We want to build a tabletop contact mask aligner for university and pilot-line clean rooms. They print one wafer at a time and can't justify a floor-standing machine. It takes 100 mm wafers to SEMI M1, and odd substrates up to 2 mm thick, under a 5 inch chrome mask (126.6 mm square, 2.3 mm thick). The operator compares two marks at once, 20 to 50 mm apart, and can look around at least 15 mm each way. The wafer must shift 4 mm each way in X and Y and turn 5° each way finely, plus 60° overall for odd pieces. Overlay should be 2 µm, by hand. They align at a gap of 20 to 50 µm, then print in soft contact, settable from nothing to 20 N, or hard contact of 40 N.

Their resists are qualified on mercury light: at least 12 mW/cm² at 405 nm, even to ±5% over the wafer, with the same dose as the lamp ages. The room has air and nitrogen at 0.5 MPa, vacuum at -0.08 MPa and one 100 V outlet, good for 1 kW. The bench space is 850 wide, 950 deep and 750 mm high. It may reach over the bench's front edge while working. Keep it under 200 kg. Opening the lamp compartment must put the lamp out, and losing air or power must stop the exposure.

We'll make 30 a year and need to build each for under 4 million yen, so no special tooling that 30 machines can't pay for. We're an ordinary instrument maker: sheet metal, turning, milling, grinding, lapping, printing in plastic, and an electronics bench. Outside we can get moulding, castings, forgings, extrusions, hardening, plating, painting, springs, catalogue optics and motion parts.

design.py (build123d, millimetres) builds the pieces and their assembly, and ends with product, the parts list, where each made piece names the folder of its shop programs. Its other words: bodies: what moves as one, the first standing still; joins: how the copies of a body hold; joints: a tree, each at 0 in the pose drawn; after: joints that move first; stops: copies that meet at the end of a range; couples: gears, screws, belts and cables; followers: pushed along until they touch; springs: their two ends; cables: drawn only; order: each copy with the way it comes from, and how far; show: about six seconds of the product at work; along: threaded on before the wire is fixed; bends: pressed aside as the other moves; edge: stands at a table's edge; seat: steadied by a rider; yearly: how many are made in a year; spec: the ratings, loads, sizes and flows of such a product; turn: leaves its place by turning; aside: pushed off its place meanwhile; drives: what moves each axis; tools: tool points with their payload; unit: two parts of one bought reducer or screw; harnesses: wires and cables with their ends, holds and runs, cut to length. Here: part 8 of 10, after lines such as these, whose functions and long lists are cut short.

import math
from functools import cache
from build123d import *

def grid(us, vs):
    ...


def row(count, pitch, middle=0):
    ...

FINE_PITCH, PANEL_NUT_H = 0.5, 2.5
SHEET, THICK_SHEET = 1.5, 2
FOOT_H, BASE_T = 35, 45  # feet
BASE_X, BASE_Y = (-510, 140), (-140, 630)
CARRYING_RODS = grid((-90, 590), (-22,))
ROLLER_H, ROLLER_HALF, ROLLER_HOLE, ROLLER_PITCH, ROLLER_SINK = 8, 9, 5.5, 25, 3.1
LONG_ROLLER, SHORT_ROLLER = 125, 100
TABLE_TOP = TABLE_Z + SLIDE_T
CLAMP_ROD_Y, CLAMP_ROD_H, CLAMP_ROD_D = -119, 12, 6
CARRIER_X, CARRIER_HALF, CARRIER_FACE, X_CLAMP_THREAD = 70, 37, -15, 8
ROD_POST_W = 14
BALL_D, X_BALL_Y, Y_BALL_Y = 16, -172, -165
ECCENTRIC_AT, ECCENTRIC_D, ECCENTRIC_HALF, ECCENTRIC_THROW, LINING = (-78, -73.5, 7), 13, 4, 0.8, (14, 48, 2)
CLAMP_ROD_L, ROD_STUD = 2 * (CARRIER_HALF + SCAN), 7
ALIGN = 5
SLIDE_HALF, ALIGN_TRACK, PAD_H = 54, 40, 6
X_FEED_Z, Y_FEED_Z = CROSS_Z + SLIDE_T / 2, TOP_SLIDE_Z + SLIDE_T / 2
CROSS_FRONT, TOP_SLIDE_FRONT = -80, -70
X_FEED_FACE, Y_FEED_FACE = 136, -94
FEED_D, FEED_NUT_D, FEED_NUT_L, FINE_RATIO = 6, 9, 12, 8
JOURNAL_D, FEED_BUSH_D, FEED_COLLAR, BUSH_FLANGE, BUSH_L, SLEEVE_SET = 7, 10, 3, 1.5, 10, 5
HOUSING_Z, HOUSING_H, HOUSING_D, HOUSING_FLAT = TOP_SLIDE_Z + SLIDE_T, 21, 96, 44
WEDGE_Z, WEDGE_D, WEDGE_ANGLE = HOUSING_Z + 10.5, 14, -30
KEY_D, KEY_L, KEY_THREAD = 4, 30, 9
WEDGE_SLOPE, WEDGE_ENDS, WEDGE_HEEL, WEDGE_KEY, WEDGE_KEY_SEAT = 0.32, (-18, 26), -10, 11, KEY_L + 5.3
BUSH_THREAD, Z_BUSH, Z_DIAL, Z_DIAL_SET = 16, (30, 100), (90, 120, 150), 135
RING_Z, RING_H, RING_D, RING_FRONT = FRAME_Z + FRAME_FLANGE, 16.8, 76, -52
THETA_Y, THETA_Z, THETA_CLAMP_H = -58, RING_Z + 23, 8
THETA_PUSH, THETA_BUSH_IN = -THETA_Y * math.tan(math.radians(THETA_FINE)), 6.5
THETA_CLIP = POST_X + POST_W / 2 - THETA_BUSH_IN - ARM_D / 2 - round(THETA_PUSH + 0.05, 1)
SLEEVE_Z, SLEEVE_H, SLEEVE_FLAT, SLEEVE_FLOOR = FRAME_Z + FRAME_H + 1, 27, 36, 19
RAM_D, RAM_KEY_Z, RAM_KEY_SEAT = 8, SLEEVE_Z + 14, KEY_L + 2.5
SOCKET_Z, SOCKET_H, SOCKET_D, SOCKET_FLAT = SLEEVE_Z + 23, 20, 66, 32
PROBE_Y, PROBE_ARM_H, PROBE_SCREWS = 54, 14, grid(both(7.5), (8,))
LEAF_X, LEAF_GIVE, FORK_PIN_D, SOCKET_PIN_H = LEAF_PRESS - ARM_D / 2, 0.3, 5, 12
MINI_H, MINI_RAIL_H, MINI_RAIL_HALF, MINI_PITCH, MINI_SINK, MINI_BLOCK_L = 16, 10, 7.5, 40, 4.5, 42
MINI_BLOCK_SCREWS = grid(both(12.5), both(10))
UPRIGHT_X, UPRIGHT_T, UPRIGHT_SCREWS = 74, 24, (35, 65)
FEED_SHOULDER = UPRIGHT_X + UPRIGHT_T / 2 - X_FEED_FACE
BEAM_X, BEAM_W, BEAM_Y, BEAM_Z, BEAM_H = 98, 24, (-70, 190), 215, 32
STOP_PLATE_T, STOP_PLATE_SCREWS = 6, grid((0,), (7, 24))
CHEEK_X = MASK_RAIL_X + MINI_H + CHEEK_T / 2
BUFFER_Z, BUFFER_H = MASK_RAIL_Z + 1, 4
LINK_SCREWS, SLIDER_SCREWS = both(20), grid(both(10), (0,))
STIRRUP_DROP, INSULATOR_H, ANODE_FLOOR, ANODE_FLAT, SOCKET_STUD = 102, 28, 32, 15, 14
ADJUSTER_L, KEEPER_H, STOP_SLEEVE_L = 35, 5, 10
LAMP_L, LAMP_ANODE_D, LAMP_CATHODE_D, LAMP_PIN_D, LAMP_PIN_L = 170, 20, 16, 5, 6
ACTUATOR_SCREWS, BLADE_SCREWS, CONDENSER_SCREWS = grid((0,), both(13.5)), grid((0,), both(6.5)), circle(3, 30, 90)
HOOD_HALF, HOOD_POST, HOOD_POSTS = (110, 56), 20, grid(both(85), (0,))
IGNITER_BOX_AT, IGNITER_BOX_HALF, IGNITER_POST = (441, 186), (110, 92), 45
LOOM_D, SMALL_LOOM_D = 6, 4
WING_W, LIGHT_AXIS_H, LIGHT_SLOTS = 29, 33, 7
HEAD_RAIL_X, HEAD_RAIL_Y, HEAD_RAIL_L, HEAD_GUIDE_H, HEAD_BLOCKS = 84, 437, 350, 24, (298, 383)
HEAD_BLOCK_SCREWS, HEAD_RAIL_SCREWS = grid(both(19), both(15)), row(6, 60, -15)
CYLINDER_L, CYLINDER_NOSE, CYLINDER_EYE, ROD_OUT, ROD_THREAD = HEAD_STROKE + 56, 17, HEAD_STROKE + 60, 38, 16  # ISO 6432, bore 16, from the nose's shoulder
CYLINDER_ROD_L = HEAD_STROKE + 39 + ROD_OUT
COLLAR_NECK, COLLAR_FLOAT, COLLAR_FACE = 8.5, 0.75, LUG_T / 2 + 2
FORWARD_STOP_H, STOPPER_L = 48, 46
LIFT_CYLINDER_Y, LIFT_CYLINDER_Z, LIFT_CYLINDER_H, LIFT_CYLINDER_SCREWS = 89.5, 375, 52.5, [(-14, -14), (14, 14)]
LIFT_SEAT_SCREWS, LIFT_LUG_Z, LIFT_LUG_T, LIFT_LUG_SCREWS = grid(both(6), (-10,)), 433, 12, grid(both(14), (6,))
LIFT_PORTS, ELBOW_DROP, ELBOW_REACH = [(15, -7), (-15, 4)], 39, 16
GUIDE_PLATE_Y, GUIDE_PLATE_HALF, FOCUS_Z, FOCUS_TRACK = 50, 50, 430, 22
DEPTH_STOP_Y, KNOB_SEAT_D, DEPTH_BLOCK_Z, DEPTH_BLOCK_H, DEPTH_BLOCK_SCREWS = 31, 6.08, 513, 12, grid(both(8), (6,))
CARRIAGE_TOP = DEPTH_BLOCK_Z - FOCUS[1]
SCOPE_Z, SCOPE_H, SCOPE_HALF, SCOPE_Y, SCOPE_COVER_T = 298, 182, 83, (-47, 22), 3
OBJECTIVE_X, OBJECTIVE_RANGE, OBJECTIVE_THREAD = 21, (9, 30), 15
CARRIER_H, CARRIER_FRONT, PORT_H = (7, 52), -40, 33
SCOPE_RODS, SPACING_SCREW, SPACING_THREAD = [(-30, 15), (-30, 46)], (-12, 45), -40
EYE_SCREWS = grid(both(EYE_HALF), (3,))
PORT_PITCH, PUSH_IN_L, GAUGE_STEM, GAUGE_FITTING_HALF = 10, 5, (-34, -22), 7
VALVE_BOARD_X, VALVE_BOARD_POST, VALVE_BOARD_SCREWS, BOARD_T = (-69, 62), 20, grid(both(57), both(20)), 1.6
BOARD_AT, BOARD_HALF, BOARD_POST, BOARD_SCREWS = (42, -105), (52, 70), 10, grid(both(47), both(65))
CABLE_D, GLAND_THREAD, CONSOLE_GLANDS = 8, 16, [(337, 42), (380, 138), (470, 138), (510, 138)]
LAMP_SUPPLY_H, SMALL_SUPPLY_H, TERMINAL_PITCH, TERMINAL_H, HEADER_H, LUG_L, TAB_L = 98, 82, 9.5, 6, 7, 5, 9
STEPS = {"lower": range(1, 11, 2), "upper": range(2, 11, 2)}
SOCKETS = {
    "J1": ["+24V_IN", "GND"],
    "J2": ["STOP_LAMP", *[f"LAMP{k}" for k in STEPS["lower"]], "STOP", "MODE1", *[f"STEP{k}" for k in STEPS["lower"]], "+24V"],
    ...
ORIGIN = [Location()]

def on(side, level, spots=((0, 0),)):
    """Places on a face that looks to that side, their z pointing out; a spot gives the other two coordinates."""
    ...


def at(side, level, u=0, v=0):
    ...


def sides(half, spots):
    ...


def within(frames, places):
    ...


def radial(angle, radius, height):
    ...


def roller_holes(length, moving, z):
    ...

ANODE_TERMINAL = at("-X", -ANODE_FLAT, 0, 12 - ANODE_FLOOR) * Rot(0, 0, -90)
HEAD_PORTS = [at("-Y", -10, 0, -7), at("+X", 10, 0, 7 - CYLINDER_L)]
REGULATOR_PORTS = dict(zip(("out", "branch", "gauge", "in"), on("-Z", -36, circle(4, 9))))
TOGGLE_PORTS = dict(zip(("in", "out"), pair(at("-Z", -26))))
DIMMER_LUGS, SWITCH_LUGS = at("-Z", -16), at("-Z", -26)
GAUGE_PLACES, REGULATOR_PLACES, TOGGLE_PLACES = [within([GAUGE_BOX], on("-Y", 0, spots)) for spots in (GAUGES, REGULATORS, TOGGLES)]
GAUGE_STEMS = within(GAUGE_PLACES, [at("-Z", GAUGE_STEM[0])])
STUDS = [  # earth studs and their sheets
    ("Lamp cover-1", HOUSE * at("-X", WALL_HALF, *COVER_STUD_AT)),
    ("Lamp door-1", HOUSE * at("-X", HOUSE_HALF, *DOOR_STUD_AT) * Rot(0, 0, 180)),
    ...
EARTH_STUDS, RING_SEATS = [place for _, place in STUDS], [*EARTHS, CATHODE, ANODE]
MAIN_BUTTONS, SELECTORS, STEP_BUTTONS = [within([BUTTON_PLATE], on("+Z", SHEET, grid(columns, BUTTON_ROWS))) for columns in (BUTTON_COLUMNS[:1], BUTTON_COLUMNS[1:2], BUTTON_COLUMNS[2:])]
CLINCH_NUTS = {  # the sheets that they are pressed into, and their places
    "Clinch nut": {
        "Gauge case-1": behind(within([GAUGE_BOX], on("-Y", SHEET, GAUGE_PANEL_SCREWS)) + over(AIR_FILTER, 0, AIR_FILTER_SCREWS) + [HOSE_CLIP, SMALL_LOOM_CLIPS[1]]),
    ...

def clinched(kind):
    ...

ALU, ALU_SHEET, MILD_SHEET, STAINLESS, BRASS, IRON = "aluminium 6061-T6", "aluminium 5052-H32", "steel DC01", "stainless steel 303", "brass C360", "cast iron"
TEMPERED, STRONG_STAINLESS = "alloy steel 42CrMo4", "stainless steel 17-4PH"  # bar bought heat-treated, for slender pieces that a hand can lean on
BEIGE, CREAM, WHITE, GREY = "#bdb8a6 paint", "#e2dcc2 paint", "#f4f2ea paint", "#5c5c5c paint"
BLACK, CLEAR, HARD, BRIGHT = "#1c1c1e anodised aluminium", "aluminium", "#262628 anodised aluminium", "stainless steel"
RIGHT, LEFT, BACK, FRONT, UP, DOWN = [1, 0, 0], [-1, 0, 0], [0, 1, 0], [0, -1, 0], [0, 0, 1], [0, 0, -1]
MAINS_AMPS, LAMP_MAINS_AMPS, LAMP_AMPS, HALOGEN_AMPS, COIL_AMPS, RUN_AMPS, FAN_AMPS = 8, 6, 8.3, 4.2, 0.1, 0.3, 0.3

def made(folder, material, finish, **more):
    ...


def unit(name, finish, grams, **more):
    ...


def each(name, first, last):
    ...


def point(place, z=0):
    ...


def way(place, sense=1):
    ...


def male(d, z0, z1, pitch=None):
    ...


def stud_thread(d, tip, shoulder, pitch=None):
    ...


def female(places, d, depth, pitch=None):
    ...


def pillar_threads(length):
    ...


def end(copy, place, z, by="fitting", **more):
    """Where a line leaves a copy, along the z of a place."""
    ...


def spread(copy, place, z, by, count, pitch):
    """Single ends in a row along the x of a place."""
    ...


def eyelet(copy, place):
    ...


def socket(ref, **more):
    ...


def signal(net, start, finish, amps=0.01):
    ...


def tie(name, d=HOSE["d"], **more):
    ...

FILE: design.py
def gauge(k):
    return end(f"Gauge fitting-{k - 1}", GAUGE_STEMS[k - 1], 2 + PUSH_IN_L)


def toggle(k, name):
    return end(f"Toggle valve-{k}", TOGGLE_PLACES[k - 1] * TOGGLE_PORTS[name], PUSH_IN_L)


def regulator(k, name):
    return end(("Regulator-1", "Regulator-2", "Drive regulator-1")[k - 1], REGULATOR_PLACES[k - 1] * REGULATOR_PORTS[name], PUSH_IN_L)


def line(name, kinds, start, route, finish, **more):
    """A harness of hoses or ready-made leads between two ends; the route lists free lengths, points and holds in turn."""
    holds = {f"h{k}": item for k, item in enumerate(route) if isinstance(item, dict)}
    via = [f"h{k}" if isinstance(item, dict) else item for k, item in enumerate(route)]
    cables = [{**kind, "from": "a", "to": "b"} for kind in kinds]
    return {"name": name, "ends": {"a": start, "b": finish}, "holds": holds, "runs": [["a", *via, "b"]], "cables": cables, **more}


def wires(name, cores, start, route, finish, **more):
    """Single wires between like pins of two ends; a core is its net, its size and its amps."""
    listed = [[net, f"a.{k}", f"b.{k}", size, amps] for k, (net, size, amps) in enumerate(cores, 1)]
    return line(name, [], start, route, finish, wires=listed, **more)


def cord(nets, amps):
    """Two cores and earth."""
    cores = zip((*nets, "PE"), "123", "123", ("brown", "blue", "green-yellow"), (amps, amps, 0))
    return [{"kind": "black 3x1.5 cable", "d": CABLE_D, "cores": [list(core) for core in cores]}]


def button_row(name, ref, main, k, route):
    """The loom behind one row of switches; their common runs from lug to lug."""
    copies = [f"{main}-1", f"Selector-{k + 1}", *[f"Step button-{step}" for step in STEPS[name]]]
    places, nets = within([MAIN_BUTTONS[k], SELECTORS[k], *STEP_BUTTONS[k::2]], [SWITCH_LUGS]), SOCKETS[ref]
    ends = {f"s{n}": spread(copy, place, LUG_L, "solder", 2 if n == 1 else 3, 4) for n, (copy, place) in enumerate(zip(copies, places))}
    holds = {f"b{n}": {"at": point(place * Pos(12, 0), 20), "along": LEFT} for n, place in enumerate(places) if n}
    holds["t"] = tie(f"{name} row", LOOM_D, after="@button plate")
    runs = [{"via": ["board", *route, "b6"], "cover": "ties"}, *[[f"b{n}", 27, f"b{n - 1}"] for n in range(6, 1, -1)], ["b1", 61, "s0"], *[[f"b{n}", 22, f"s{n}"] for n in range(1, 7)]]
    lugs = [f"s{n}.3" for n in range(7) if n != 1] + [f"s{n}.2" for n in range(7)] + ["s6.1"]
    listed = [signal(net, f"board.{pin}", lug, RUN_AMPS if net in ("+24V", "STOP") else 0.01) for pin, (net, lug) in enumerate(zip(nets, lugs), 1)]
    listed += [signal("+24V", f"s{n + 1}.1", f"s{n}.1", RUN_AMPS) for n in range(6)]
    ends["board"] = socket(ref, keyed="housing colour", after="@button plate")
    return {"name": f"Buttons, {name} row", "after": "Switch nut-1", "ends": ends, "holds": holds, "runs": runs, "wires": listed}


def nuts_in(sheet):
    """The clinch nuts of one sheet, with their places."""
    return {f"{kind}-{k}": place for kind in CLINCH_NUTS for k, (host, place) in enumerate(clinched(kind), 1) if host == sheet}


def fitted_out(sheet):
    """The steps that give a sheet its clinch nuts and earth studs."""
    steps = [{"put": [sheet]}] + [{"put": [copy], "from": way(place), "travel": 5} for copy, place in nuts_in(sheet).items()]
    for k, (host, place) in enumerate(STUDS, 1):
        if host == sheet:
            copies = ((f"Earth stud-{k}", -1), (f"Toothed washer-{len(RING_SEATS) + k}", 1), (f"Earth nut-{k}", 1))
            steps += [{"put": [copy], "from": way(place, sense), "travel": 15} for copy, sense in copies]
    return steps


def set_on_base(name):
    return [{"group": name.lower(), "steps": fitted_out(f"{name}-1")}, {"put": [f"@{name.lower()}"], "from": UP, "travel": 180}]


def strap(name, first, route, second):
    """Carries the earth from one stud to another."""
    start, finish = [eyelet(f"Earth stud-{k}", EARTH_STUDS[k - 1]) for k in (first, second)]
    return wires(name, [("PE", "AWG16 silicone green-yellow", 0)], start, route, finish)


product = {
    "name": "Tabletop mask aligner",
    "yearly": 30,
    "pieces": {
        "Base": made("base", IRON, BEIGE, threads=female(on("+X", BASE_X[1], CARRYING_RODS), 12, 24)),
        "Foot": unit("levelling foot 60 mm with rubber pad, M12", "black rubber", 260, threads=male(12, FOOT_H, FOOT_H + 20)),
        "Carrying rod": made("carrying_rod", TEMPERED, BEIGE, threads=stud_thread(12, -22, 0)),
        "Sill spacer": made("sill_spacer", ALU, CLEAR),
        "Sill": made("sill", MILD_SHEET, BEIGE),
        "Sill strip": made("sill_strip", MILD_SHEET, CREAM),
        "Sill screw": {"bought": "ISO4762 M5x60", "finish": BRIGHT},
        "Name plate": made("name_plate", ALU_SHEET, BLACK),
        "Column": made("column", IRON, BEIGE),
        "Column dowel": {"bought": "ISO2338 6x24"},
        "Light baffle": made("light_baffle", ALU_SHEET, BLACK),
        "Cover screw": {"bought": "ISO7380 M4x8", "finish": BRIGHT},
        "Front wall": made("front_wall", ALU, BEIGE),
        "Rear wall": made("rear_wall", ALU, BEIGE),
        "M5x25 screw": {"bought": "ISO4762 M5x25", "finish": BRIGHT},
        "Head cylinder": unit("air cylinder ISO 6432, bore 16, stroke 200, with reed switches", BRIGHT, 170, threads=male(16, 0, CYLINDER_NOSE, 1.5) + female(HEAD_PORTS, 5, 4.5)),
        "Head cylinder rod": unit("air cylinder ISO 6432, bore 16, stroke 200, with reed switches", "chrome", 65, threads=male(6, CYLINDER_ROD_L - ROD_THREAD, CYLINDER_ROD_L)),
        "Barb": unit("barb fitting M5 for 4 mm tube", "nickel", 2, threads=male(5, -3, 0)),
        "Frame washer": {"bought": "ISO7089 M8", "finish": BRIGHT},
        "Frame bolt": {"bought": "ISO4762 M8x30", "finish": BRIGHT},
        "Head guide block": unit("profile rail guide size 15, 350 long, two flanged blocks", "steel", 200),
        "Head rail": unit("profile rail guide size 15, 350 long, two flanged blocks", "steel", 520, threads=female(on("+Z", HEAD_GUIDE_H, grid((0,), HEAD_RAIL_SCREWS)), 4, 9)),
        "M4x16 screw": {"bought": "ISO4762 M4x16", "finish": BRIGHT},
        "Stopper": unit("stopper bolt M10x1 with urethane pad", "blackened steel", 24, threads=male(10, -STOPPER_L, -5, 1)),
        "Condenser": unit("quartz fly's-eye condenser 50, two-sided, pitch 2, f 8", "clear", 40, material="glass"),
        "Concave lens": unit("quartz plano-concave lens 50, f -125", "clear", 20, material="glass"),
        "Condenser ring": made("condenser_ring", ALU_SHEET, BLACK),
        "Optics screw": {"bought": "ISO4762 M3x8", "finish": BRIGHT},
        "Head floor": made("head_floor", ALU, BLACK),
        "Head lug": made("head_lug", ALU, BLACK),
        "Rod collar": made("rod_collar", STAINLESS, BRIGHT, threads=female([Pos(0, 0, COLLAR_FACE)], 6, COLLAR_FACE)),
        "Collimator": unit("quartz collimator lens 130, f 500", "clear", 240, material="glass"),
        "Lens ring": made("lens_ring", ALU_SHEET, BLACK),
        "Light sensor": unit("ultraviolet photodiode head with diffuser, 405 nm", "black plastic", 14),
        "Pick-off arm": made("pick_off_arm", ALU, BLACK),
        "Pick-off plate": unit("quartz beam sampler 70 x 78 x 3, coated to reflect 1%", "clear", 36, material="glass"),
        "Right head side": made("right_head_side", ALU, BLACK),
        "Left head side": made("left_head_side", ALU, BLACK),
        "M5x16 screw": {"bought": "ISO4762 M5x16", "finish": BRIGHT},
        "Mirror plate": made("mirror_plate", ALU, BLACK),
        "Turning mirror": unit("front-surface ultraviolet mirror 130 x 150 x 6", "chrome", 290, material="glass"),
        "Lock nut": {"bought": "ISO4035 M6"},
        "Head dog": made("head_dog", ALU, BLACK),
        "Shutter actuator": unit("pneumatic vane actuator size 15, 90 degrees", "aluminium", 50, threads=female(on("+Z", 0, ACTUATOR_SCREWS), 3, 7)),
        "Shutter shaft": unit("pneumatic vane actuator size 15, 90 degrees", "steel", 5),
        "M3x12 screw": {"bought": "ISO4762 M3x12", "finish": BRIGHT},
        "Shutter hub": made("shutter_hub", STAINLESS, BRIGHT),
        "M3x6 set screw": {"bought": "ISO4026 M3x6", "finish": BRIGHT},
        "Shutter blade": made("shutter_blade", "stainless steel 304", BRIGHT),
        "Spring post": unit("grooved post for an extension spring, M3", BRIGHT, 1.3, threads=male(3, -5, 0)),
        "Shutter spring": made("shutter_spring", "spring steel", "steel"),
        "Shutter switch": unit("flat inductive proximity switch 24 V PNP, range 3 mm, for 100 C, with leads", BRIGHT, 10),
        "M3x6 button screw": {"bought": "ISO7380 M3x6", "finish": BRIGHT},
        "Head roof": made("head_roof", ALU_SHEET, BLACK),
        "Lid screw": {"bought": "ISO7380 M3x6", "finish": BRIGHT},
        "Tunnel": made("tunnel", MILD_SHEET, BEIGE),
        "Tunnel side": made("tunnel_side", MILD_SHEET, BEIGE),
        "M3x10 screw": {"bought": "ISO4762 M3x10", "finish": BRIGHT},
        "Shelf": made("shelf", ALU, BLACK),
        "M4x12 screw": {"bought": "ISO4762 M4x12", "finish": BRIGHT},
        "Stirrup": made("stirrup", "stainless steel 304", BRIGHT),
        "Insulator": unit("steatite stand-off insulator 25 x 28, M6", "white ceramic", 35, threads=female([at("-Z", 0), at("+Z", INSULATOR_H)], 6, 11)),
        "Insulator washer": {"bought": "ISO7089 M6", "finish": BRIGHT},
        "Insulator screw": {"bought": "ISO4762 M6x12", "finish": BRIGHT},
        "Lamp socket": made("lamp_socket", BRASS, "nickel", threads=stud_thread(6, -ANODE_FLOOR - SOCKET_STUD, -ANODE_FLOOR) + female([ANODE_TERMINAL], 4, 5)),
        "Contact bush": unit("press-in contact socket 8 x 9.5 x 15 with spring louvres, 100 A, for 250 C", "nickel", 1.3, material="beryllium copper", flexible=True),
        "Lamp plug": made("lamp_plug", BRASS, "nickel", threads=female(ORIGIN, LAMP_PIN_D, LAMP_PIN_L + 1.2)),
        "Lamp bulb": unit("short-arc mercury lamp 500 W 60 V", "clear", 35, material="glass"),
        "Lamp anode base": unit("short-arc mercury lamp 500 W 60 V", "nickel", 30, threads=male(LAMP_PIN_D, -LAMP_PIN_L, 0)),
        "Lamp cathode base": unit("short-arc mercury lamp 500 W 60 V", "nickel", 20),
        "Cathode clamp": made("cathode_clamp", BRASS, "nickel", threads=female([Pos(0, 0, 10)], 4, 5)),
        "Lamp set screw": {"bought": "ISO4026 M4x5", "finish": BRIGHT},
        "Lamp spring": made("lamp_spring", "spring steel", "steel"),
        "Lamp adjusting screw": unit("knurled thumb screw M4x35", BRIGHT, 6.5, threads=male(4, -ADJUSTER_L, 0)),
        "Stop sleeve": unit("stainless spacer sleeve 4.3 x 7 x 10", BRIGHT, 1.9),
        "Collector": made("collector", ALU, "polished aluminium"),
        "Keeper nut": {"bought": "ISO10511 M4", "finish": BRIGHT},
        "Chimney": made("chimney", ALU, BLACK),
        "Thermal cut-out": unit("potted bimetal thermal cut-out 90 C 250 V 10 A, with leads", "aluminium", 6),
        "Mirror frame": made("mirror_frame", MILD_SHEET, "black paint"),
        "Cold mirror": unit("dichroic cold mirror 124 x 150 x 3, 45 degrees", "clear", 125, material="glass"),
        "Mirror clip": made("mirror_clip", "PTFE", "white plastic"),
        "Heat sink": made("heat_sink", "aluminium 6063-T6", BLACK),
        "Lamp cover": made("lamp_cover", MILD_SHEET, BEIGE),
        "Lamp side": made("lamp_side", MILD_SHEET, BEIGE),
        "Lamp connector": unit("angled round connector, 3 poles, 20 A", "zinc steel", 60, threads=male(20, -SHEET - 5, 0, 1)),
        "Connector nut": unit("panel nut M20x1", "nickel", 3, threads=female([Pos(0, 0, PANEL_NUT_H)], 20, PANEL_NUT_H, 1)),
        "Door switch": unit("sealed door interlock switch 250 V 5 A, with leads", "black plastic", 20),
        "Lamp door": made("lamp_door", MILD_SHEET, BEIGE),
        "Latch body": unit("quarter-turn cam latch 12 mm", "chrome", 8, threads=male(12, -5, 0, 1)),
        "Latch knob": unit("quarter-turn cam latch 12 mm", "chrome", 7, threads=female([at("-Z", -5.05)], 3, 6)),
        "Latch nut": unit("panel nut M12x1", "nickel", 2, threads=female([Pos(0, 0, PANEL_NUT_H)], 12, PANEL_NUT_H, 1)),
        "Latch cam": unit("cam tongue for a 12 mm latch", "zinc steel", 5),
        "Fixed leaf": unit("stainless stepped hinge 120 mm", BRIGHT, 25),
        "Door leaf": unit("stainless stepped hinge 120 mm", BRIGHT, 25),
        "Hinge screw": {"bought": "ISO7380 M3x5", "finish": BRIGHT},
        "Fan": unit("fan 80 x 25, 24 V 7 W, 1 m3/min at 100 Pa, with stall signal", "black plastic", 110),
        "M3x30 screw": {"bought": "ISO4762 M3x30", "finish": BRIGHT},
        "Hood pillar": unit("hexagon pillar M3 x 20", "nickel", 4, threads=pillar_threads(HOOD_POST)),
        "Hood": made("hood", MILD_SHEET, BEIGE),
        "Fan cowl": made("fan_cowl", MILD_SHEET, BEIGE),
        "Igniter": unit("series igniter 20 kV for a 500 W lamp", "black plastic", 650),
        "Long pillar": unit("hexagon pillar M3 x 45", "nickel", 9, threads=pillar_threads(IGNITER_POST)),
        "Igniter box": made("igniter_box", MILD_SHEET, BEIGE),
        "Grille": made("grille", MILD_SHEET, BEIGE),
        "Light base": made("light_base", ALU, CLEAR),
        "Light base screw": {"bought": "ISO4762 M3x14", "finish": BRIGHT},
        "Halogen socket": unit("halogen lamp 12 V 50 W in a ceramic G6.35 socket", "white ceramic", 10),
        "Halogen bulb": unit("halogen lamp 12 V 50 W in a ceramic G6.35 socket", "clear", 3, material="glass"),
        "Light wing": made("light_wing", ALU, CREAM, threads=female(on("+X", WING_W, [(0, LIGHT_AXIS_H)]), 16, 8, 1)),
        "Yellow lens": unit("condenser lens 20 of yellow filter glass", "clear", 4, material="glass"),
        "M3x20 screw": {"bought": "ISO4762 M3x20", "finish": BRIGHT},
        "Light cover": made("light_cover", MILD_SHEET, CREAM),
        "Light port": made("light_port", ALU, CREAM, threads=stud_thread(16, -7, 0, 1)),
        "Ferrule": unit("ferrule of a fibre light guide, 7 mm", BRIGHT, 9),
        "Guide clip": unit("self-adhesive cable clip 8 mm", "black plastic", 0.4),
        "Gauge case": made("gauge_case", MILD_SHEET, BEIGE),
        "Case screw": {"bought": "ISO4762 M4x10", "finish": BRIGHT},
        "Manifold": made("manifold", ALU, CLEAR),
        "Manifold barb": unit("barb fitting M5 for 4 mm tube", "nickel", 2, threads=male(5, -3, 0)),
        "Head choke": unit("choke barb fitting M5 for 4 mm tube, orifice 0.4", "brass", 2, threads=male(5, -3, 0)),
        "Mask choke": unit("choke barb fitting M5 for 4 mm tube, orifice 0.25", "brass", 2, threads=male(5, -3, 0)),
        "Ball choke": unit("choke barb fitting M5 for 4 mm tube, orifice 0.2", "brass", 2, threads=male(5, -3, 0)),
        "Lift choke": unit("choke barb fitting M5 for 4 mm tube, orifice 0.15", "brass", 2, threads=male(5, -3, 0)),
        "Nitrogen jet": unit("screw-in orifice M3 x 3, 0.3, with thread sealant", "brass", 0.15, threads=male(3, -3, 0)),
        "Silencer": unit("sintered bronze silencer M5", "bronze", 3, threads=male(5, -3, 0)),
        "Link plug": unit("blanking plug M3 with gasket", "nickel", 0.5, threads=male(3, -3, 0)),
        "Chuck valve": unit("3/2 solenoid valve 10 mm, direct acting, vacuum to 0.3 MPa, 24 V 0.4 W, with gasket", "grey plastic", 12),
        "Drive valve": unit("5/3 double solenoid valve 10 mm, closed centre, 0.2 to 0.7 MPa, 24 V 0.4 W, with gasket", "white plastic", 22),
        "Shutter valve": unit("3/2 solenoid valve 10 mm, direct acting, 0 to 0.7 MPa, 24 V 0.4 W, with gasket", "white plastic", 12),
        "Pin socket": unit("solder-in spring socket for a 0.7 mm pin, 3 A", "brass", 0.03),
        "Valve screw": {"bought": "ISO4762 M2x12", "finish": BRIGHT},
        "Valve board pillar": unit("hexagon pillar M3 x 20", "nickel", 4, threads=pillar_threads(VALVE_BOARD_POST)),
        "Valve board": made("valve_board", "FR4", "green"),
        "Air filter": unit("air filter 5 um with bowl, 1 MPa", "aluminium", 70),
        "Air filter screw": {"bought": "ISO4762 M3x6", "finish": BRIGHT},
        "Bulkhead union": unit("bulkhead push-in union, 6 to 4 mm tube", "nickel", 25, threads=male(14, -17, 0, 1)),
        "Union nut": unit("panel nut M14x1", "nickel", 2, threads=female([Pos(0, 0, PANEL_NUT_H)], 14, PANEL_NUT_H, 1)),
        "Gauge panel": made("gauge_panel", MILD_SHEET, BEIGE),
        "Gauge": unit("panel dial gauge 40 mm, -0.1 to 0.7 MPa", "chrome", 75, threads=male(37, GAUGE_STEM[1], 0, 1) + male(10, *GAUGE_STEM, 1)),
        "Gauge Y": unit("push-in Y for 4 mm tube, female M10 x 1", "black plastic", 9, threads=female([at("-Z", -GAUGE_FITTING_HALF)], 10, GAUGE_FITTING_HALF, 1)),
        "Gauge fitting": unit("push-in connector for 4 mm tube, female M10 x 1", "nickel", 8, threads=female([at("-Z", -GAUGE_FITTING_HALF)], 10, GAUGE_FITTING_HALF, 1)),
        "Gauge dial": unit("panel dial gauge 40 mm, -0.1 to 0.7 MPa", "white paint", 3),
        "Gauge hand": unit("panel dial gauge 40 mm, -0.1 to 0.7 MPa", "black paint", 0.1),
        "Low gauge": unit("panel dial gauge 40 mm, 0 to 0.2 MPa, class 1.6", "chrome", 75, threads=male(37, GAUGE_STEM[1], 0, 1) + male(10, *GAUGE_STEM, 1)),
        "Low gauge dial": unit("panel dial gauge 40 mm, 0 to 0.2 MPa, class 1.6", "white paint", 3),
        "Low gauge hand": unit("panel dial gauge 40 mm, 0 to 0.2 MPa, class 1.6", "black paint", 0.1),
        "Gauge nut": unit("panel nut M37x1", "nickel", 4, threads=female([Pos(0, 0, PANEL_NUT_H)], 37, PANEL_NUT_H, 1)),
        "Regulator": unit("precision panel pressure regulator 0.005 to 0.2 MPa, repeats to 0.5%", "black plastic", 90, threads=male(25, -SHEET, 5, 1)),
        "Drive regulator": unit("panel pressure regulator 0.02 to 0.5 MPa", "black plastic", 90, threads=male(25, -SHEET, 5, 1)),
        "Regulator nut": unit("panel nut M25x1", "black plastic", 0.6, threads=female([Pos(0, 0, PANEL_NUT_H)], 25, PANEL_NUT_H, 1)),
        "Toggle valve": unit("panel toggle valve 3/2, M5", "nickel", 25, threads=male(6, -SHEET, 6, 0.75)),
        "Toggle nut": unit("panel nut M6x0.75", "nickel", 1, threads=female([Pos(0, 0, PANEL_NUT_H)], 6, PANEL_NUT_H, 0.75)),
        "Panel screw": {"bought": "ISO7380 M3x6", "finish": BRIGHT},
        "Clinch nut": {"bought": "CLINCH M3", "finish": "zinc steel"},
        "Large clinch nut": {"bought": "CLINCH M4", "finish": "zinc steel"},
        "Clip stud": {"bought": "STUD M3x8", "finish": "zinc steel"},
        "M3 nut": {"bought": "ISO4032 M3", "finish": BRIGHT},
        "Case spacer": made("case_spacer", ALU, CLEAR),
        "Scan base": made("scan_base", ALU, BLACK),
        "Scan base screw": {"bought": "ISO10642 M5x16", "finish": BRIGHT},
        "Long fixed rail": unit("crossed-roller guide size 3, 125 long", "steel", 60),
        "Long moving rail": unit("crossed-roller guide size 3, 125 long", "steel", 55, threads=female(roller_holes(LONG_ROLLER, True, ROLLER_H), 4, ROLLER_H)),
        "Roller rail screw": {"bought": "ISO4762 M3x10", "finish": BRIGHT},
        "Preload screw": {"bought": "ISO4026 M3x4", "finish": BRIGHT},
        "Scan saddle": made("scan_saddle", ALU, BLACK),
        "Slide screw": {"bought": "ISO10642 M4x12", "finish": BRIGHT},
        "Clamp carrier": made("clamp_carrier", ALU, CLEAR, threads=female(on("-Y", CARRIER_FACE), X_CLAMP_THREAD, -CARRIER_FACE - CLAMP_ROD_D / 2)),
        "Rod post": made("rod_post", ALU, BLACK, threads=female(on("+X", ROD_POST_W / 2, [(0, CLAMP_ROD_H)]), 5, ROD_POST_W)),
        "Clamp rod": made("clamp_rod", STAINLESS, BRIGHT, threads=stud_thread(5, -12, 0) + male(5, CLAMP_ROD_L + 1.6, CLAMP_ROD_L + ROD_STUD)),
        "Rod cap": made("rod_cap", STAINLESS, BRIGHT, threads=female([at("-Z", 0)], 5, ROD_STUD + 1.5)),
        "X clamp spindle": made("x_clamp_spindle", TEMPERED, "blackened steel", threads=stud_thread(X_CLAMP_THREAD, 2, 17) + male(5, *row(2, 11, CLAMP_ROD_Y - CLAMP_ROD_D / 2 - X_BALL_Y + 11.5))),
        "Ball knob": made("ball_knob", "acetal (POM)", "black plastic"),
        "Knob nut": made("knob_nut", STAINLESS, BRIGHT, threads=female([at("-Z", 0)], 5, 12)),
        "Eccentric": made("eccentric", "phosphor bronze", "bronze"),
        "Y clamp spindle": made("y_clamp_spindle", TEMPERED, "blackened steel", threads=male(5, *row(2, 11, ECCENTRIC_AT[1] - Y_BALL_Y + 11.5))),
        "Scan table": made("scan_table", ALU, BLACK),
        "Brake lining": made("brake_lining", "rubber PU", "black rubber"),
        "Stop pin": {"bought": "ISO2338 5x10"},
        "Upright": made("upright", ALU, BLACK, threads=female(on("+X", UPRIGHT_T / 2, [(0, X_FEED_Z - TABLE_TOP)]), 16, UPRIGHT_T, 1)),
        "M6x16 screw": {"bought": "ISO4762 M6x16", "finish": BRIGHT},
        "Feed housing": made("feed_housing", ALU, BLACK, threads=stud_thread(16, FEED_SHOULDER - 22, FEED_SHOULDER, 1)),
        "Scan dog": made("scan_dog", ALU, CLEAR),
        "M3x16 screw": {"bought": "ISO4762 M3x16", "finish": BRIGHT},
        "Scan stop": made("scan_stop", ALU, CLEAR),
        "Hose block": made("hose_block", ALU, BLACK),
        "Short fixed rail": unit("crossed-roller guide size 3, 100 long", "steel", 48),
        "Short moving rail": unit("crossed-roller guide size 3, 100 long", "steel", 44, threads=female(roller_holes(SHORT_ROLLER, True, ROLLER_H), 4, ROLLER_H)),
        "Cross slide": made("cross_slide", IRON, GREY),
        "Feed nut": made("feed_nut", "phosphor bronze", "bronze", threads=female(ORIGIN, FEED_D, FEED_NUT_L)),
        "Feed bush": made("feed_bush", "phosphor bronze", "bronze"),
        "Feed spring": made("feed_spring", "spring steel", "steel"),
        "Top slide": made("top_slide", IRON, GREY),
        "Feed bracket": made("feed_bracket", IRON, GREY),
        "X feed screw": made("x_feed_screw", STAINLESS, BRIGHT, threads=male(FEED_D, SLIDE_HALF - X_FEED_FACE - FEED_NUT_L - ALIGN, SLIDE_HALF - X_FEED_FACE + ALIGN + 1)),
        "Reducer case": unit("coaxial planetary ball reducer 8:1, 38 mm", BLACK, 45),
        "Reducer sleeve": unit("coaxial planetary ball reducer 8:1, 38 mm", "steel", 15, threads=female(on("+Y", 6, [(0, SLEEVE_SET)]), 3, 3.5)),
        "Sleeve set screw": {"bought": "ISO4026 M3x3", "finish": BRIGHT},
        "Reducer shaft": unit("coaxial planetary ball reducer 8:1, 38 mm", "steel", 3),
        "Lobed knob": made("lobed_knob", ALU, BLACK),
        "Lobed knob screw": unit("nylon-tipped set screw M4x10", BRIGHT, 0.7, threads=male(4, -10, 0)),  # the knob slips before it overloads a stop pin
        "Fine knob": made("fine_knob", ALU, BLACK),
        "M3x4 set screw": {"bought": "ISO4026 M3x4", "finish": BRIGHT},
        "Y feed screw": made("y_feed_screw", STAINLESS, BRIGHT, threads=male(FEED_D, Y_FEED_FACE - TOP_SLIDE_FRONT - FEED_NUT_L - ALIGN, Y_FEED_FACE - TOP_SLIDE_FRONT + ALIGN + 1)),
        "Wedge housing": made("wedge_housing", IRON, GREY, threads=female(sides(HOUSING_FLAT, [(0, WEDGE_Z - HOUSING_Z)]), BUSH_THREAD, 9.5, 1) + female([at("-Y", -WEDGE_KEY_SEAT, WEDGE_KEY, WEDGE_Z - HOUSING_Z)], 5, KEY_THREAD + 1.5)),
        "Wedge": made("wedge", "tool steel O1", "steel"),
        "Key screw": made("key_screw", STRONG_STAINLESS, BRIGHT, threads=stud_thread(5, -KEY_THREAD, 0)),
        "Grease screw": {"bought": "ISO7380 M5x6", "finish": BRIGHT},
        "Wedge spring": made("wedge_spring", "spring steel", "steel"),
        "Spring plug": made("spring_plug", STAINLESS, BRIGHT, threads=stud_thread(BUSH_THREAD, -8, 0, 1)),
        "Z bush": made("z_bush", BRASS, "nickel", threads=stud_thread(BUSH_THREAD, HOUSING_FLAT - 8, HOUSING_FLAT, 1) + female([at("-Z", Z_BUSH[0])], 6, 15, FINE_PITCH)),
        "Z screw": made("z_screw", STRONG_STAINLESS, BRIGHT, threads=male(6, Z_BUSH[0] + 1.5, 60, FINE_PITCH) + male(5, Z_DIAL[2], Z_DIAL[2] + 5)),
        "Tip ball": {"bought": "BALL 3"},
        "Z dial": made("z_dial", ALU, BLACK),
        "Z dial screw": unit("nylon-tipped set screw M4x8", BRIGHT, 0.5, threads=male(4, -8, 0)),  # the dial slips before it overloads the ram's key
        "Z cap": made("z_cap", ALU, CLEAR, threads=female([at("-Z", 0)], 5, 6.5)),
        "Bearing frame": made("bearing_frame", IRON, "black paint"),
        "Short dowel": {"bought": "ISO2338 3x8"},
        "Bearing outer ring": {"bought": "BEARING 6805"},
        "Bearing inner ring": {"bought": "BEARING 6805"},
        "Bearing spacer": made("bearing_spacer", "steel C45", "blackened steel"),
        "Outer spacer": made("outer_spacer", "steel C45", "blackened steel"),
        "Theta ring": made("theta_ring", ALU, BLACK, threads=female(on("-Y", RING_FRONT, [(0, THETA_CLAMP_H)]), 6, 24)),
        "Theta sleeve": made("theta_sleeve", "steel C45", "blackened steel", threads=stud_thread(24, -27, -21.5, 0.75) + female(on("-Y", -SLEEVE_FLAT, [(0, THETA_Z - SLEEVE_Z)]), 6, 8.5)
                             + female([at("-Y", -RAM_KEY_SEAT, 0, RAM_KEY_Z - SLEEVE_Z)], 5, KEY_THREAD + 1.5)),
        "Theta nut": made("theta_nut", "steel C45", "blackened steel", threads=female(ORIGIN, 24, 5, 0.75)),
        "Frame screw": {"bought": "ISO4762 M4x30", "finish": BRIGHT},
        "Arm pin": made("arm_pin", STRONG_STAINLESS, BRIGHT, threads=stud_thread(6, -7, 0)),
        "Theta post": made("theta_post", ALU, BLACK),
        "Theta bush": made("theta_bush", BRASS, "nickel", threads=female([Pos(0, 0, 9)], 5, 9 + THETA_BUSH_IN, FINE_PITCH)),
        "Post lock screw": {"bought": "ISO4762 M3x8", "finish": BRIGHT},
        "Theta screw": made("theta_screw", STRONG_STAINLESS, BRIGHT, threads=stud_thread(5, THETA_CLIP + 1, 33.2, FINE_PITCH)),
        "Theta clip": {"bought": "DIN6799 3.2"},
        "Plunger barrel": made("plunger_barrel", BRASS, "nickel"),
        "Plunger spring": made("plunger_spring", "spring steel", "steel"),
        "Theta plunger": made("theta_plunger", STAINLESS, BRIGHT),
        "Post screw": {"bought": "ISO7380 M4x20", "finish": BRIGHT},
        "Theta clamp": made("theta_clamp", STRONG_STAINLESS, BRIGHT, threads=stud_thread(6, 2, 32)),
        "Tommy bar": made("tommy_bar", STRONG_STAINLESS, BRIGHT),
        "Ram": made("ram", "nitriding steel 31CrMoV9", "steel"),
        "Thrust ball": {"bought": "BALL 5"},
        "Guide pin": {"bought": "ISO2338 2x8"},
        "Piston seal": unit("low-friction pneumatic piston lip seal 30 x 25 x 2.5", "black rubber", 0.5, material="rubber NBR"),
        "Return spring": unit("wave spring 25 x 19, three turns, free length 6.6, 11 N/mm", BRIGHT, 1),
        "Ball socket": made("ball_socket", STAINLESS, BRIGHT, threads=female([radial(90, SOCKET_FLAT, PROBE_ARM_H)], 6, 8.5) + female([radial(-90, SOCKET_FLAT, SOCKET_PIN_H)], 4, 8.5)),
        "Socket pin": made("socket_pin", STRONG_STAINLESS, BRIGHT, threads=stud_thread(4, -7, 0)),
        "Quill": made("quill", "nitriding steel 31CrMoV9", "steel"),
        "Ball bush": unit("miniature stroke ball bush 12 x 18 x 30, preloaded 0.003", "steel", 28),
        "Quill screw": {"bought": "ISO10642 M3x8", "finish": BRIGHT},
        "Probe bracket": made("probe_bracket", ALU, BLACK),
        "Fork pin": {"bought": "ISO2338 5x24"},
        "Arm leaf": made("arm_leaf", "stainless spring steel 301", BRIGHT, flexible=True),
        "Leaf screw": {"bought": "ISO7380 M3x4", "finish": BRIGHT},
        "Cable clip": unit("nylon P-clip 3.5 mm", "black plastic", 0.3),

        "Clip screw": {"bought": "ISO7380 M3x6", "finish": BRIGHT},
        "Probe body": unit("absolute digital gauge probe, stem 8, stroke 5, 0.5 um", BRIGHT, 22),
        "Probe plunger": unit("absolute digital gauge probe, stem 8, stroke 5, 0.5 um", BRIGHT, 2),
        "Half ball": made("half_ball", "stainless steel 420", BRIGHT),
        "Chuck seal": {"bought": "ORING 17x1.5"},
        "Chuck": made("chuck", ALU, HARD),
        "Wafer pin": {"bought": "ISO2338 1.5x4", "finish": BRIGHT},
        "Wafer": unit("silicon wafer 100 mm", "#2c2c32 paint", 10, prop=True),
        "Right beam": made("right_beam", ALU, BLACK),
        "Left beam": made("left_beam", ALU, BLACK),
        "Rodless tube": unit("magnetically coupled rodless air cylinder, bore 10, stroke 150, with reed switches", "aluminium", 110),
        "Rodless slider": unit("magnetically coupled rodless air cylinder, bore 10, stroke 150, with reed switches", BLACK, 60, threads=female(on("-X", -12, SLIDER_SCREWS), 3, 5.5)),
        "Mask rail": unit("miniature profile rail guide size 15, 250 long, two blocks", "steel", 265),
        "Mask guide block": unit("miniature profile rail guide size 15, 250 long, two blocks", "steel", 59, threads=female(on("+Z", MINI_H, MINI_BLOCK_SCREWS), 3, 5)),
        "Right stop plate": made("right_stop_plate", ALU, CLEAR, threads=female(on("-Y", -STOP_PLATE_T, [(CHEEK_X - BEAM_X, BUFFER_Z - BEAM_Z)]), 5, STOP_PLATE_T)),
        "Left stop plate": made("left_stop_plate", ALU, CLEAR, threads=female(on("-Y", -STOP_PLATE_T, [(BEAM_X - CHEEK_X, BUFFER_Z - BEAM_Z)]), 5, STOP_PLATE_T)),
        "Mask stop screw": {"bought": "ISO4026 M5x16", "finish": BRIGHT},
        "Mask stop nut": {"bought": "ISO4035 M5"},
        "Right cheek": made("right_cheek", ALU, BLACK),
        "Left cheek": made("left_cheek", ALU, BLACK),
        "M4x8 screw": {"bought": "ISO4762 M4x8", "finish": BRIGHT},
        "Mask link": made("mask_link", ALU, BLACK),
        "Link screw": {"bought": "ISO4762 M4x35", "finish": BRIGHT},
        "M3x25 screw": {"bought": "ISO4762 M3x25", "finish": BRIGHT},
        "Bridge": made("bridge", ALU, BLACK),
        "Rail cover": made("rail_cover", "stainless steel 304", GREY),
        "Mask holder": made("mask_holder", ALU, HARD),
        "Plug ball": {"bought": "BALL 1"},
        "Mask elbow": unit("barb elbow M3 for 4 mm tube", "nickel", 1.5, threads=male(3, -3, 0)),
        "Mask barb": unit("barb fitting M3 for 4 mm tube", "nickel", 1, threads=male(3, -3, 0)),
        "Mask": unit("chrome photomask 5 inch", "clear", 92, material="glass", prop=True),
        "Mask clamp": made("mask_clamp", "acetal (POM)", "black plastic"),
        "Mask thumb nut": {"bought": "DIN466 M3", "finish": "blackened steel"},
        "Head front": made("head_front", ALU, BEIGE),
        "Throttle": unit("one-way throttle valve, 4 to 6 mm tube", "chrome", 28, threads=male(5, -6, 0)),
        "Lift rail": unit("miniature profile rail guide size 15, 190 long, two blocks", "steel", 201),
        "Lift guide block": unit("miniature profile rail guide size 15, 190 long, two blocks", "steel", 59, threads=female(on("+Z", MINI_H, MINI_BLOCK_SCREWS), 3, 5)),
        "Lift seat": made("lift_seat", ALU, BLACK),
        "Lift seat screw": {"bought": "ISO4762 M5x40", "finish": BRIGHT},
        "Guide shield": made("guide_shield", ALU, BLACK),
        "Lift cylinder": unit("compact air cylinder, bore 25, stroke 30, ported through its foot, with reed switches", "aluminium", 160, threads=female(on("-Z", 0, LIFT_PORTS), 5, 4.5)),
        "Lift piston": unit("compact air cylinder, bore 25, stroke 30, ported through its foot, with reed switches", "chrome", 55, threads=female([Pos(0, 0, LIFT_LUG_Z - LIFT_CYLINDER_Z)], 6, 12)),
        "Lift cylinder screw": {"bought": "ISO4762 M5x55", "finish": BRIGHT},
        "Elbow": unit("long push-in elbow M5 for 6 mm tube", "black plastic", 9, threads=male(5, -3, 0)),
        "Lift lug": made("lift_lug", ALU, BLACK),
        "Lift frame": made("lift_frame", ALU, BEIGE),
        "Focus bush": made("focus_bush", "phosphor bronze", "bronze"),
        "Pinion": made("pinion", "steel C45", "steel"),
        "Pinion pin": unit("spring pin ISO 8752 2x8", "blackened steel", 0.1),
        "Focus shaft": made("focus_shaft", STAINLESS, BRIGHT),
        "Friction washer": {"bought": "DIN137 M6"},
        "Focus knob": made("focus_knob", ALU, "#8c8c90 anodised aluminium"),
        "Focus knob screw": {"bought": "ISO4026 M4x10", "finish": BRIGHT},
        "Focus collar": made("focus_collar", "acetal (POM)", "black plastic"),
        "Guide plate": made("guide_plate", "steel C45", "nickel"),
        "Focus carriage": made("focus_carriage", ALU, CLEAR, threads=female(on("+Z", CARRIAGE_TOP - FOCUS_Z, [(0, DEPTH_STOP_Y)]), 6, 18)),
        "Rack": made("rack", BRASS, "brass"),
        "Carriage screw": {"bought": "ISO4762 M4x20", "finish": BRIGHT},
        "Depth block": made("depth_block", ALU, CLEAR),
        "Balance spring": made("balance_spring", "spring steel", "steel"),
        "Depth stop": made("depth_stop", STRONG_STAINLESS, BRIGHT, threads=male(6, -40, -20)),
        "Depth knob": made("depth_knob", "acetal (POM)", "black plastic"),
        "Drag screw": unit("nylon-tipped set screw M4x6", BRIGHT, 0.4, threads=male(4, -6, 0)),
        "Scope body": made("scope_body", ALU, WHITE),
        "Tube lens": unit("achromatic tube lens 25, f 180", "clear", 4, material="glass"),
        "Prism post": made("prism_post", ALU, BLACK),
        "Dividing prism": unit("knife-edge mirror prism 9 x 12", "chrome", 1, material="glass"),
        "Porro prism": unit("Porro prism 24 x 12", "clear", 4, material="glass"),
        "Arm lens": unit("achromat 11, f 75, one face plane", "clear", 1, material="glass"),
        "Relay holder": made("relay_holder", ALU, BLACK),
        "Relay lens": unit("achromat 18, f 75", "clear", 3, material="glass"),
        "Objective carrier": made("objective_carrier", BRASS, "black paint", threads=female(on("+X", 8.75, [SPACING_SCREW]), 5, 17.5) + female(on("-Y", CARRIER_FRONT, [(0, PORT_H)]), 10, 7, 0.75) + female([at("-Z", CARRIER_H[0])], OBJECTIVE_THREAD, 6, 0.75)),
        "Splitter cube": unit("beam splitter cube 8 mm", "clear", 1, material="glass"),
        "Side prism": unit("right-angle prism 8 mm", "clear", 1, material="glass"),
        "Scope rod": unit("ground shaft 6 e7 x 166", "chrome", 37),
        "Rod set screw": {"bought": "ISO4026 M4x12", "finish": BRIGHT},
        "Spacing screw": made("spacing_screw", STAINLESS, BRIGHT, threads=male(5, 4 - SCOPE_HALF, SPACING_THREAD)),
        "Spacing clip": {"bought": "DIN6799 4"},
        "Objective washer": unit("wave washer 15.1 x 17, free height 1.6", BRIGHT, 0.1),
        "Objective": unit("slim long-distance objective 10x, M15x0.75", "chrome", 35, threads=male(OBJECTIVE_THREAD, 0, 4.5, 0.75)),
        "Filter stop pin": {"bought": "ISO2338 3x16"},
        "Filter shaft": made("filter_shaft", STAINLESS, BRIGHT),
        "Filter paddle": made("filter_paddle", ALU, BLACK),
        "Green filter": unit("green gelatine filter 20 x 0.1", "clear", 0.05),
        "Binocular box": unit("binocular observation tube, inclined 20 degrees, sleeves 23.2", "#35353a paint", 600, threads=female(on("-Z", -42, EYE_SCREWS), 3, 7)),
        "Dioptre ring": unit("binocular observation tube, inclined 20 degrees, sleeves 23.2", "#6b3440 paint", 10),
        "Prism dome": unit("binocular observation tube, inclined 20 degrees, sleeves 23.2", WHITE, 350),
        "Tube set screw": {"bought": "ISO4026 M4x25", "finish": BRIGHT},
        "Eyepiece": unit("wide-field eyepiece 10x, 23.2", "black plastic", 55),
        "Scope cover": made("scope_cover", ALU, WHITE),
        "Scope cover screw": {"bought": "ISO7380 M3x8", "finish": BRIGHT},
        "Filter knob": made("filter_knob", STAINLESS, BRIGHT),
        "Guide port": made("guide_port", ALU, WHITE, threads=stud_thread(10, -6, 0, 0.75)),
        "Ferrule thumb screw": unit("knurled thumb screw M3x12", BRIGHT, 2, threads=male(3, -12, 0)),
        "Chassis": made("chassis", "galvanised steel DX51D", "zinc steel"),
        "Right console side": made("right_console_side", MILD_SHEET, BEIGE),
        "Left console side": made("left_console_side", MILD_SHEET, BEIGE),
        "Lamp supply": unit("constant-power lamp supply 100 V in, 500 W 60 V DC out, with fan", "zinc steel", 3200),
        "Control supply": unit("power supply 100 V in, 24 V 2.1 A out", "aluminium", 330),
        "Halogen supply": unit("dimmable power supply 100 V in, 12 V 5 A out", "aluminium", 450),
        "Top-hat rail": unit("top-hat rail EN 60715 35 x 7.5, 136 long", "zinc steel", 45),
        "Top-hat screw": {"bought": "ISO7380 M4x6", "finish": BRIGHT},
        "Fuse terminal": unit("rail terminal L, N, PE with fuse 5 x 20, T 3.15 A 250 V", "grey plastic", 30),
        "Feed terminal": unit("rail terminal L, N, PE, 4 mm2, 24 A", "grey plastic", 26),
        "Jumper": unit("insulated plug-in jumper, four poles, 24 A", "red plastic", 3),
        "Lamp contactor": unit("rail contactor, two poles 20 A, coil 24 V DC 2.4 W with diode", "#3d3b44 plastic", 190),
        "End stop": unit("end stop for a 35 mm rail", "grey plastic", 8),
        "Short pillar": unit("hexagon pillar M3 x 10", "nickel", 2, threads=pillar_threads(BOARD_POST)),
        "Controller board": made("controller_board", "FR4", "green"),
        "Console back": made("console_back", MILD_SHEET, BEIGE),
        "Mains inlet": unit("mains inlet IEC C20, 20 A", "black plastic", 25),
        "Breaker": unit("rocker circuit breaker, two poles, 15 A", "black plastic", 35),
        "Console cover": made("console_cover", MILD_SHEET, BEIGE),
        "Light counter": unit("integrating light counter DIN 72, 24 V 3 W", "#3d3b44 plastic", 220),
        "Counter window": unit("integrating light counter DIN 72, 24 V 3 W", "#3a1820 plastic", 1),
        "Timer": unit("digital timer DIN 48, 999.9 s, 24 V 2 W", "#2b2b2e plastic", 110),
        "Timer window": unit("digital timer DIN 48, 999.9 s, 24 V 2 W", "#66646c plastic", 1),
        "Dimmer": unit("panel potentiometer 10k, 0.5 W", "zinc steel", 22, threads=male(9, -SHEET, 3.5, 0.75)),
        "Dimmer nut": unit("panel nut M9x0.75", "nickel", 1, threads=female([Pos(0, 0, PANEL_NUT_H)], 9, PANEL_NUT_H, 0.75)),
        "Dimmer knob": unit("push-on knob 22 mm for a 6 mm shaft", "#333338 plastic", 7),
        "Button plate": made("button_plate", MILD_SHEET, BEIGE),
        "Step button": unit("lit push button 16 mm, 24 V, white", "black plastic", 10, threads=male(16, -9, 0, 1)),
        "Step button cap": unit("lit push button 16 mm, 24 V, white", "white plastic", 1),
        "Stop button": unit("lit latching emergency stop 16 mm, 24 V, direct-opening contact, red mushroom head 29, yellow collar", "#e6c229 plastic", 14, threads=male(16, -9, 0, 1)),
        "Stop button cap": unit("lit latching emergency stop 16 mm, 24 V, direct-opening contact, red mushroom head 29, yellow collar", "#c8202c plastic", 6),
        "Start button": unit("lit push button 16 mm, 24 V, green", "#555555 plastic", 10, threads=male(16, -9, 0, 1)),
        "Start button cap": unit("lit push button 16 mm, 24 V, green", "#8fd67e plastic", 1),
        "Selector": unit("selector switch 16 mm, 24 V", "black plastic", 12, threads=male(16, -9, 0, 1)),
        "Selector knob": unit("selector switch 16 mm, 24 V", "black plastic", 1),
        "Switch nut": unit("panel nut M16x1", "black plastic", 0.4, threads=female([Pos(0, 0, PANEL_NUT_H)], 16, PANEL_NUT_H, 1)),
        "Readout case": unit("digital readout for a gauge probe, with limit contact, 100 V 10 W", "#9c7238 paint", 1300),
        "Readout bezel": unit("digital readout for a gauge probe, with limit contact, 100 V 10 W", "#77777e plastic", 150),
        "Readout window": unit("digital readout for a gauge probe, with limit contact, 100 V 10 W", "#0e100c plastic", 20),
        "Readout keys": unit("digital readout for a gauge probe, with limit contact, 100 V 10 W", "#38383a plastic", 15),
        "Gland": unit("cable gland M16x1.5 for 5 to 10 mm", "black plastic", 7, threads=male(GLAND_THREAD, -8, 0, 1.5)),
        "Gland nut": unit("panel nut M16x1.5", "black plastic", 0.5, threads=female([Pos(0, 0, PANEL_NUT_H)], GLAND_THREAD, PANEL_NUT_H, 1.5)),
        "Grommet": unit("silicone grommet for a 20 mm hole", "black rubber", 1.2, material="silicone"),
        "Small grommet": unit("silicone grommet for a 10 mm hole", "black rubber", 0.5, material="silicone"),
        "Toothed washer": unit("toothed lock washer DIN 6797 M4", BRIGHT, 0.2),
        "Earth screw": {"bought": "ISO7380 M4x8", "finish": BRIGHT},
        "Earth stud": {"bought": "STUD M4x10", "finish": "zinc steel"},
        "Earth nut": {"bought": "ISO4032 M4", "finish": BRIGHT},
        "Terminal screw": {"bought": "ISO7380 M4x5", "finish": BRIGHT},
        "Loom clip": unit("stainless P-clip 6 mm with silicone liner", BRIGHT, 1.5),
        "Small loom clip": unit("stainless P-clip 4 mm with silicone liner", BRIGHT, 1.2),
        "Hose clip": unit("nylon P-clip 8 mm", "black plastic", 0.5),
        "Tie mount": unit("self-adhesive cable tie mount 12 x 12, heat-stabilised nylon", "black plastic", 0.3),
    },
    "bodies": {
        "frame": ["Base-1"],
        "head": ["Head cylinder rod-1", "Head rail-1", "Head rail-2", "Head floor-1", "Head lug-1", "M4x16 screw-17", "M4x16 screw-18", "Collimator-1",
                 "Lens ring-1", *each("Optics screw", 4, 7), *each("Mirror clip", 7, 12), *each("Optics screw", 12, 17), "Right head side-1", "Left head side-1",
                 *each("M5x16 screw", 1, 8), "Mirror plate-1", "Turning mirror-1", *each("M4x16 screw", 19, 22), *each("M4x16 screw", 23, 34),
                 "Rod collar-1", "Rod collar-2", "Lock nut-1", "Head dog-1", "M5x25 screw-7", "M5x25 screw-8", "Head roof-1", *each("Lid screw", 1, 4), "Head front-1",
                 *each("Frame washer", 7, 12), *each("Frame bolt", 7, 12), "Throttle-1", "Throttle-2", "Lift rail-1", "Lift rail-2",
                 *each("M3x12 screw", 37, 46), "Lift seat-1", "Lift seat screw-1", "Lift seat screw-2", "Guide shield-1", "Guide shield-2",
                 *each("M3x16 screw", 9, 12), "Lift cylinder-1", "Lift cylinder screw-1", "Lift cylinder screw-2", "Elbow-1", "Elbow-2",
                 "Cable clip-4", "Cable clip-5", "Clip screw-12", "Clip screw-13"],
        "shutter": ["Shutter shaft-1", "Shutter hub-1", "M3x6 set screw-1", "Shutter blade-1", "M3x6 button screw-1", "M3x6 button screw-2", "Spring post-1", "M3 nut-3"],
        "door": ["Lamp door-1", "Latch body-1", "Latch nut-1", "Door leaf-1", "Hinge screw-3", "Hinge screw-4", "Earth stud-2", "Toothed washer-6", "Earth nut-2", *nuts_in("Lamp door-1")],
        "latch": ["Latch knob-1", "Latch cam-1", "M3x6 button screw-3"],
        "saddle": ["Long moving rail-1", "Long moving rail-2", "Scan saddle-1", *each("Slide screw", 1, 10), "Clamp carrier-1", "M3x12 screw-3",
                   "M3x12 screw-4", "Long fixed rail-3", "Long fixed rail-4", *each("Roller rail screw", 11, 20), "Scan stop-1", "Scan stop-2",
                   *each("M3x16 screw", 3, 6), *each("Preload screw", 6, 10)],
        "x clamp": ["X clamp spindle-1", "Ball knob-1", "Knob nut-1"],
        "y clamp": ["Eccentric-1", "Y clamp spindle-1", "Ball knob-2", "Knob nut-2"],
        "table": ["Long moving rail-3", "Long moving rail-4", "Scan table-1", "Stop pin-1", "Upright-1", "Upright-2", *each("M6x16 screw", 1, 4),
                  *each("Slide screw", 11, 20), "Feed housing-1", "Scan dog-1", "M3x16 screw-1", "M3x16 screw-2", "Hose block-1", "M3x16 screw-7",
                  "M3x16 screw-8", *each("Barb", 3, 8), "Short fixed rail-1", "Short fixed rail-2", *each("Roller rail screw", 21, 28), "Reducer case-1",
                  "M3x12 screw-5", "M3x12 screw-6", "Right beam-1", "Left beam-1", "Rodless tube-1", *each("M3x30 screw", 7, 10), *each("M5x25 screw", 9, 14),
                  "Mask rail-1", "Mask rail-2", *each("M3x12 screw", 9, 20), "Right stop plate-1", "Left stop plate-1", *each("Slide screw", 37, 40),
                  "Mask stop screw-1", "Mask stop screw-2", "Mask stop nut-1", "Mask stop nut-2", "Brake lining-1", "Feed bush-1", *each("Preload screw", 11, 14),
                  "Cable clip-1", "Clip screw-1"],
        "cross slide": ["Short moving rail-1", "Short moving rail-2", "Cross slide-1", "Feed nut-1", "Stop pin-2", "Feed spring-1", *each("Slide screw", 21, 28),
                        "Short fixed rail-3", "Short fixed rail-4", *each("Roller rail screw", 29, 36), "Feed bracket-1", "M4x16 screw-35",
                        "M4x16 screw-36", "Reducer case-2", "M3x12 screw-7", "M3x12 screw-8", "Feed bush-2", *each("Preload screw", 15, 18)],
        "top slide": ["Short moving rail-3", "Short moving rail-4", "Top slide-1", *each("Slide screw", 29, 36), "Feed nut-2", "Feed spring-2",
                      "Wedge housing-1", "Key screw-1", "Grease screw-1", "Wedge spring-1", "Spring plug-1", "Z bush-1", "Bearing frame-1", "Short dowel-1",
                      "Bearing outer ring-1", "Bearing outer ring-2", "Outer spacer-1", *each("Frame screw", 1, 4)],
        "x knob": ["X feed screw-1", "Reducer sleeve-1", "Sleeve set screw-1", "Lobed knob-1", "Lobed knob screw-1"],
        "x fine": ["Reducer shaft-1", "Fine knob-1", "M3x4 set screw-1"],
        "y knob": ["Y feed screw-1", "Reducer sleeve-2", "Sleeve set screw-2", "Lobed knob-2", "Lobed knob screw-2"],
        "y fine": ["Reducer shaft-2", "Fine knob-2", "M3x4 set screw-2"],
        "wedge": ["Wedge-1"],
        "z dial": ["Z screw-1", "Tip ball-1", "Z dial-1", "Z dial screw-1", "Z cap-1"],
        "sleeve": ["Bearing inner ring-1", "Bearing spacer-1", "Bearing inner ring-2", "Theta sleeve-1", "Ball bush-1", "Theta nut-1", "Arm pin-1", "Probe bracket-1",
                   "Probe body-1", "M3x4 set screw-3", "M3x30 screw-5", "M3x30 screw-6", "Key screw-2", "Fork pin-1", "Arm leaf-1",
                   "Leaf screw-1", "Leaf screw-2"],
        "theta ring": ["Theta ring-1", "Theta post-1", "Theta bush-1", "Post lock screw-1", "Theta post-2", "Plunger barrel-1", "Post lock screw-2",
                       "Plunger spring-1", "Post screw-1", "Post screw-2"],
        "theta screw": ["Theta screw-1", "Theta clip-1"],
        "plunger": ["Theta plunger-1"],
        "theta clamp": ["Theta clamp-1", "Tommy bar-1"],
        "ram": ["Ram-1", "Thrust ball-1", "Return spring-1", "Piston seal-1"],
        "socket": ["Ball socket-1", "Quill-1", *each("Quill screw", 1, 4), "Guide pin-1", *each("Barb", 9, 11), "Arm pin-2", "Socket pin-1"],
        "probe": ["Probe plunger-1"],
        "chuck": ["Half ball-1", "Chuck seal-1", "Chuck-1", "Guide pin-2", *each("Wafer pin", 1, 3), "Wafer-1"],
        "mask stage": ["Rodless slider-1", "Mask guide block-1", "Mask guide block-2", "Mask guide block-3", "Mask guide block-4", "Right cheek-1",
                       "Left cheek-1", *each("M3x12 screw", 21, 36), "M4x8 screw-1", "M4x8 screw-2", "Mask link-1", "Link screw-1", "Link screw-2",
                       "M3x25 screw-1", "M3x25 screw-2", "Bridge-1", *each("M4x12 screw", 11, 16), "Rail cover-1", "Rail cover-2",
                       *each("Lid screw", 13, 16), *each("Short dowel", 2, 4), "Mask holder-1", "Mask barb-1", "Mask-1", "Mask clamp-1", "Mask clamp-2",
                       *each("Mask thumb nut", 1, 4), *each("M3x16 screw", 15, 18), "Plug ball-1", "Mask elbow-1", "Mask elbow-2"],
        "lift": [*each("Lift guide block", 1, 4), "Lift piston-1", "Lift lug-1", "M6x16 screw-5", "Lift frame-1", *each("M3x30 screw", 11, 26),
                 "M4x16 screw-37", "M4x16 screw-38", "Guide plate-1", *each("M6x16 screw", 6, 9), "Short fixed rail-5", "Short fixed rail-6",
                 *each("Roller rail screw", 37, 44), *each("Depth block", 1, 2), *each("M3x25 screw", 3, 6), "Balance spring-1", "Focus bush-1", "Focus bush-2",
                 *each("Preload screw", 19, 22)],
        "focus knob": ["Pinion-1", "Pinion pin-1", "Focus shaft-1", "Friction washer-1", "Friction washer-2", "Focus knob-1", "Focus knob-2", "Focus knob screw-1",
                       "Focus knob screw-2", "Focus collar-1", "Focus collar-2"],
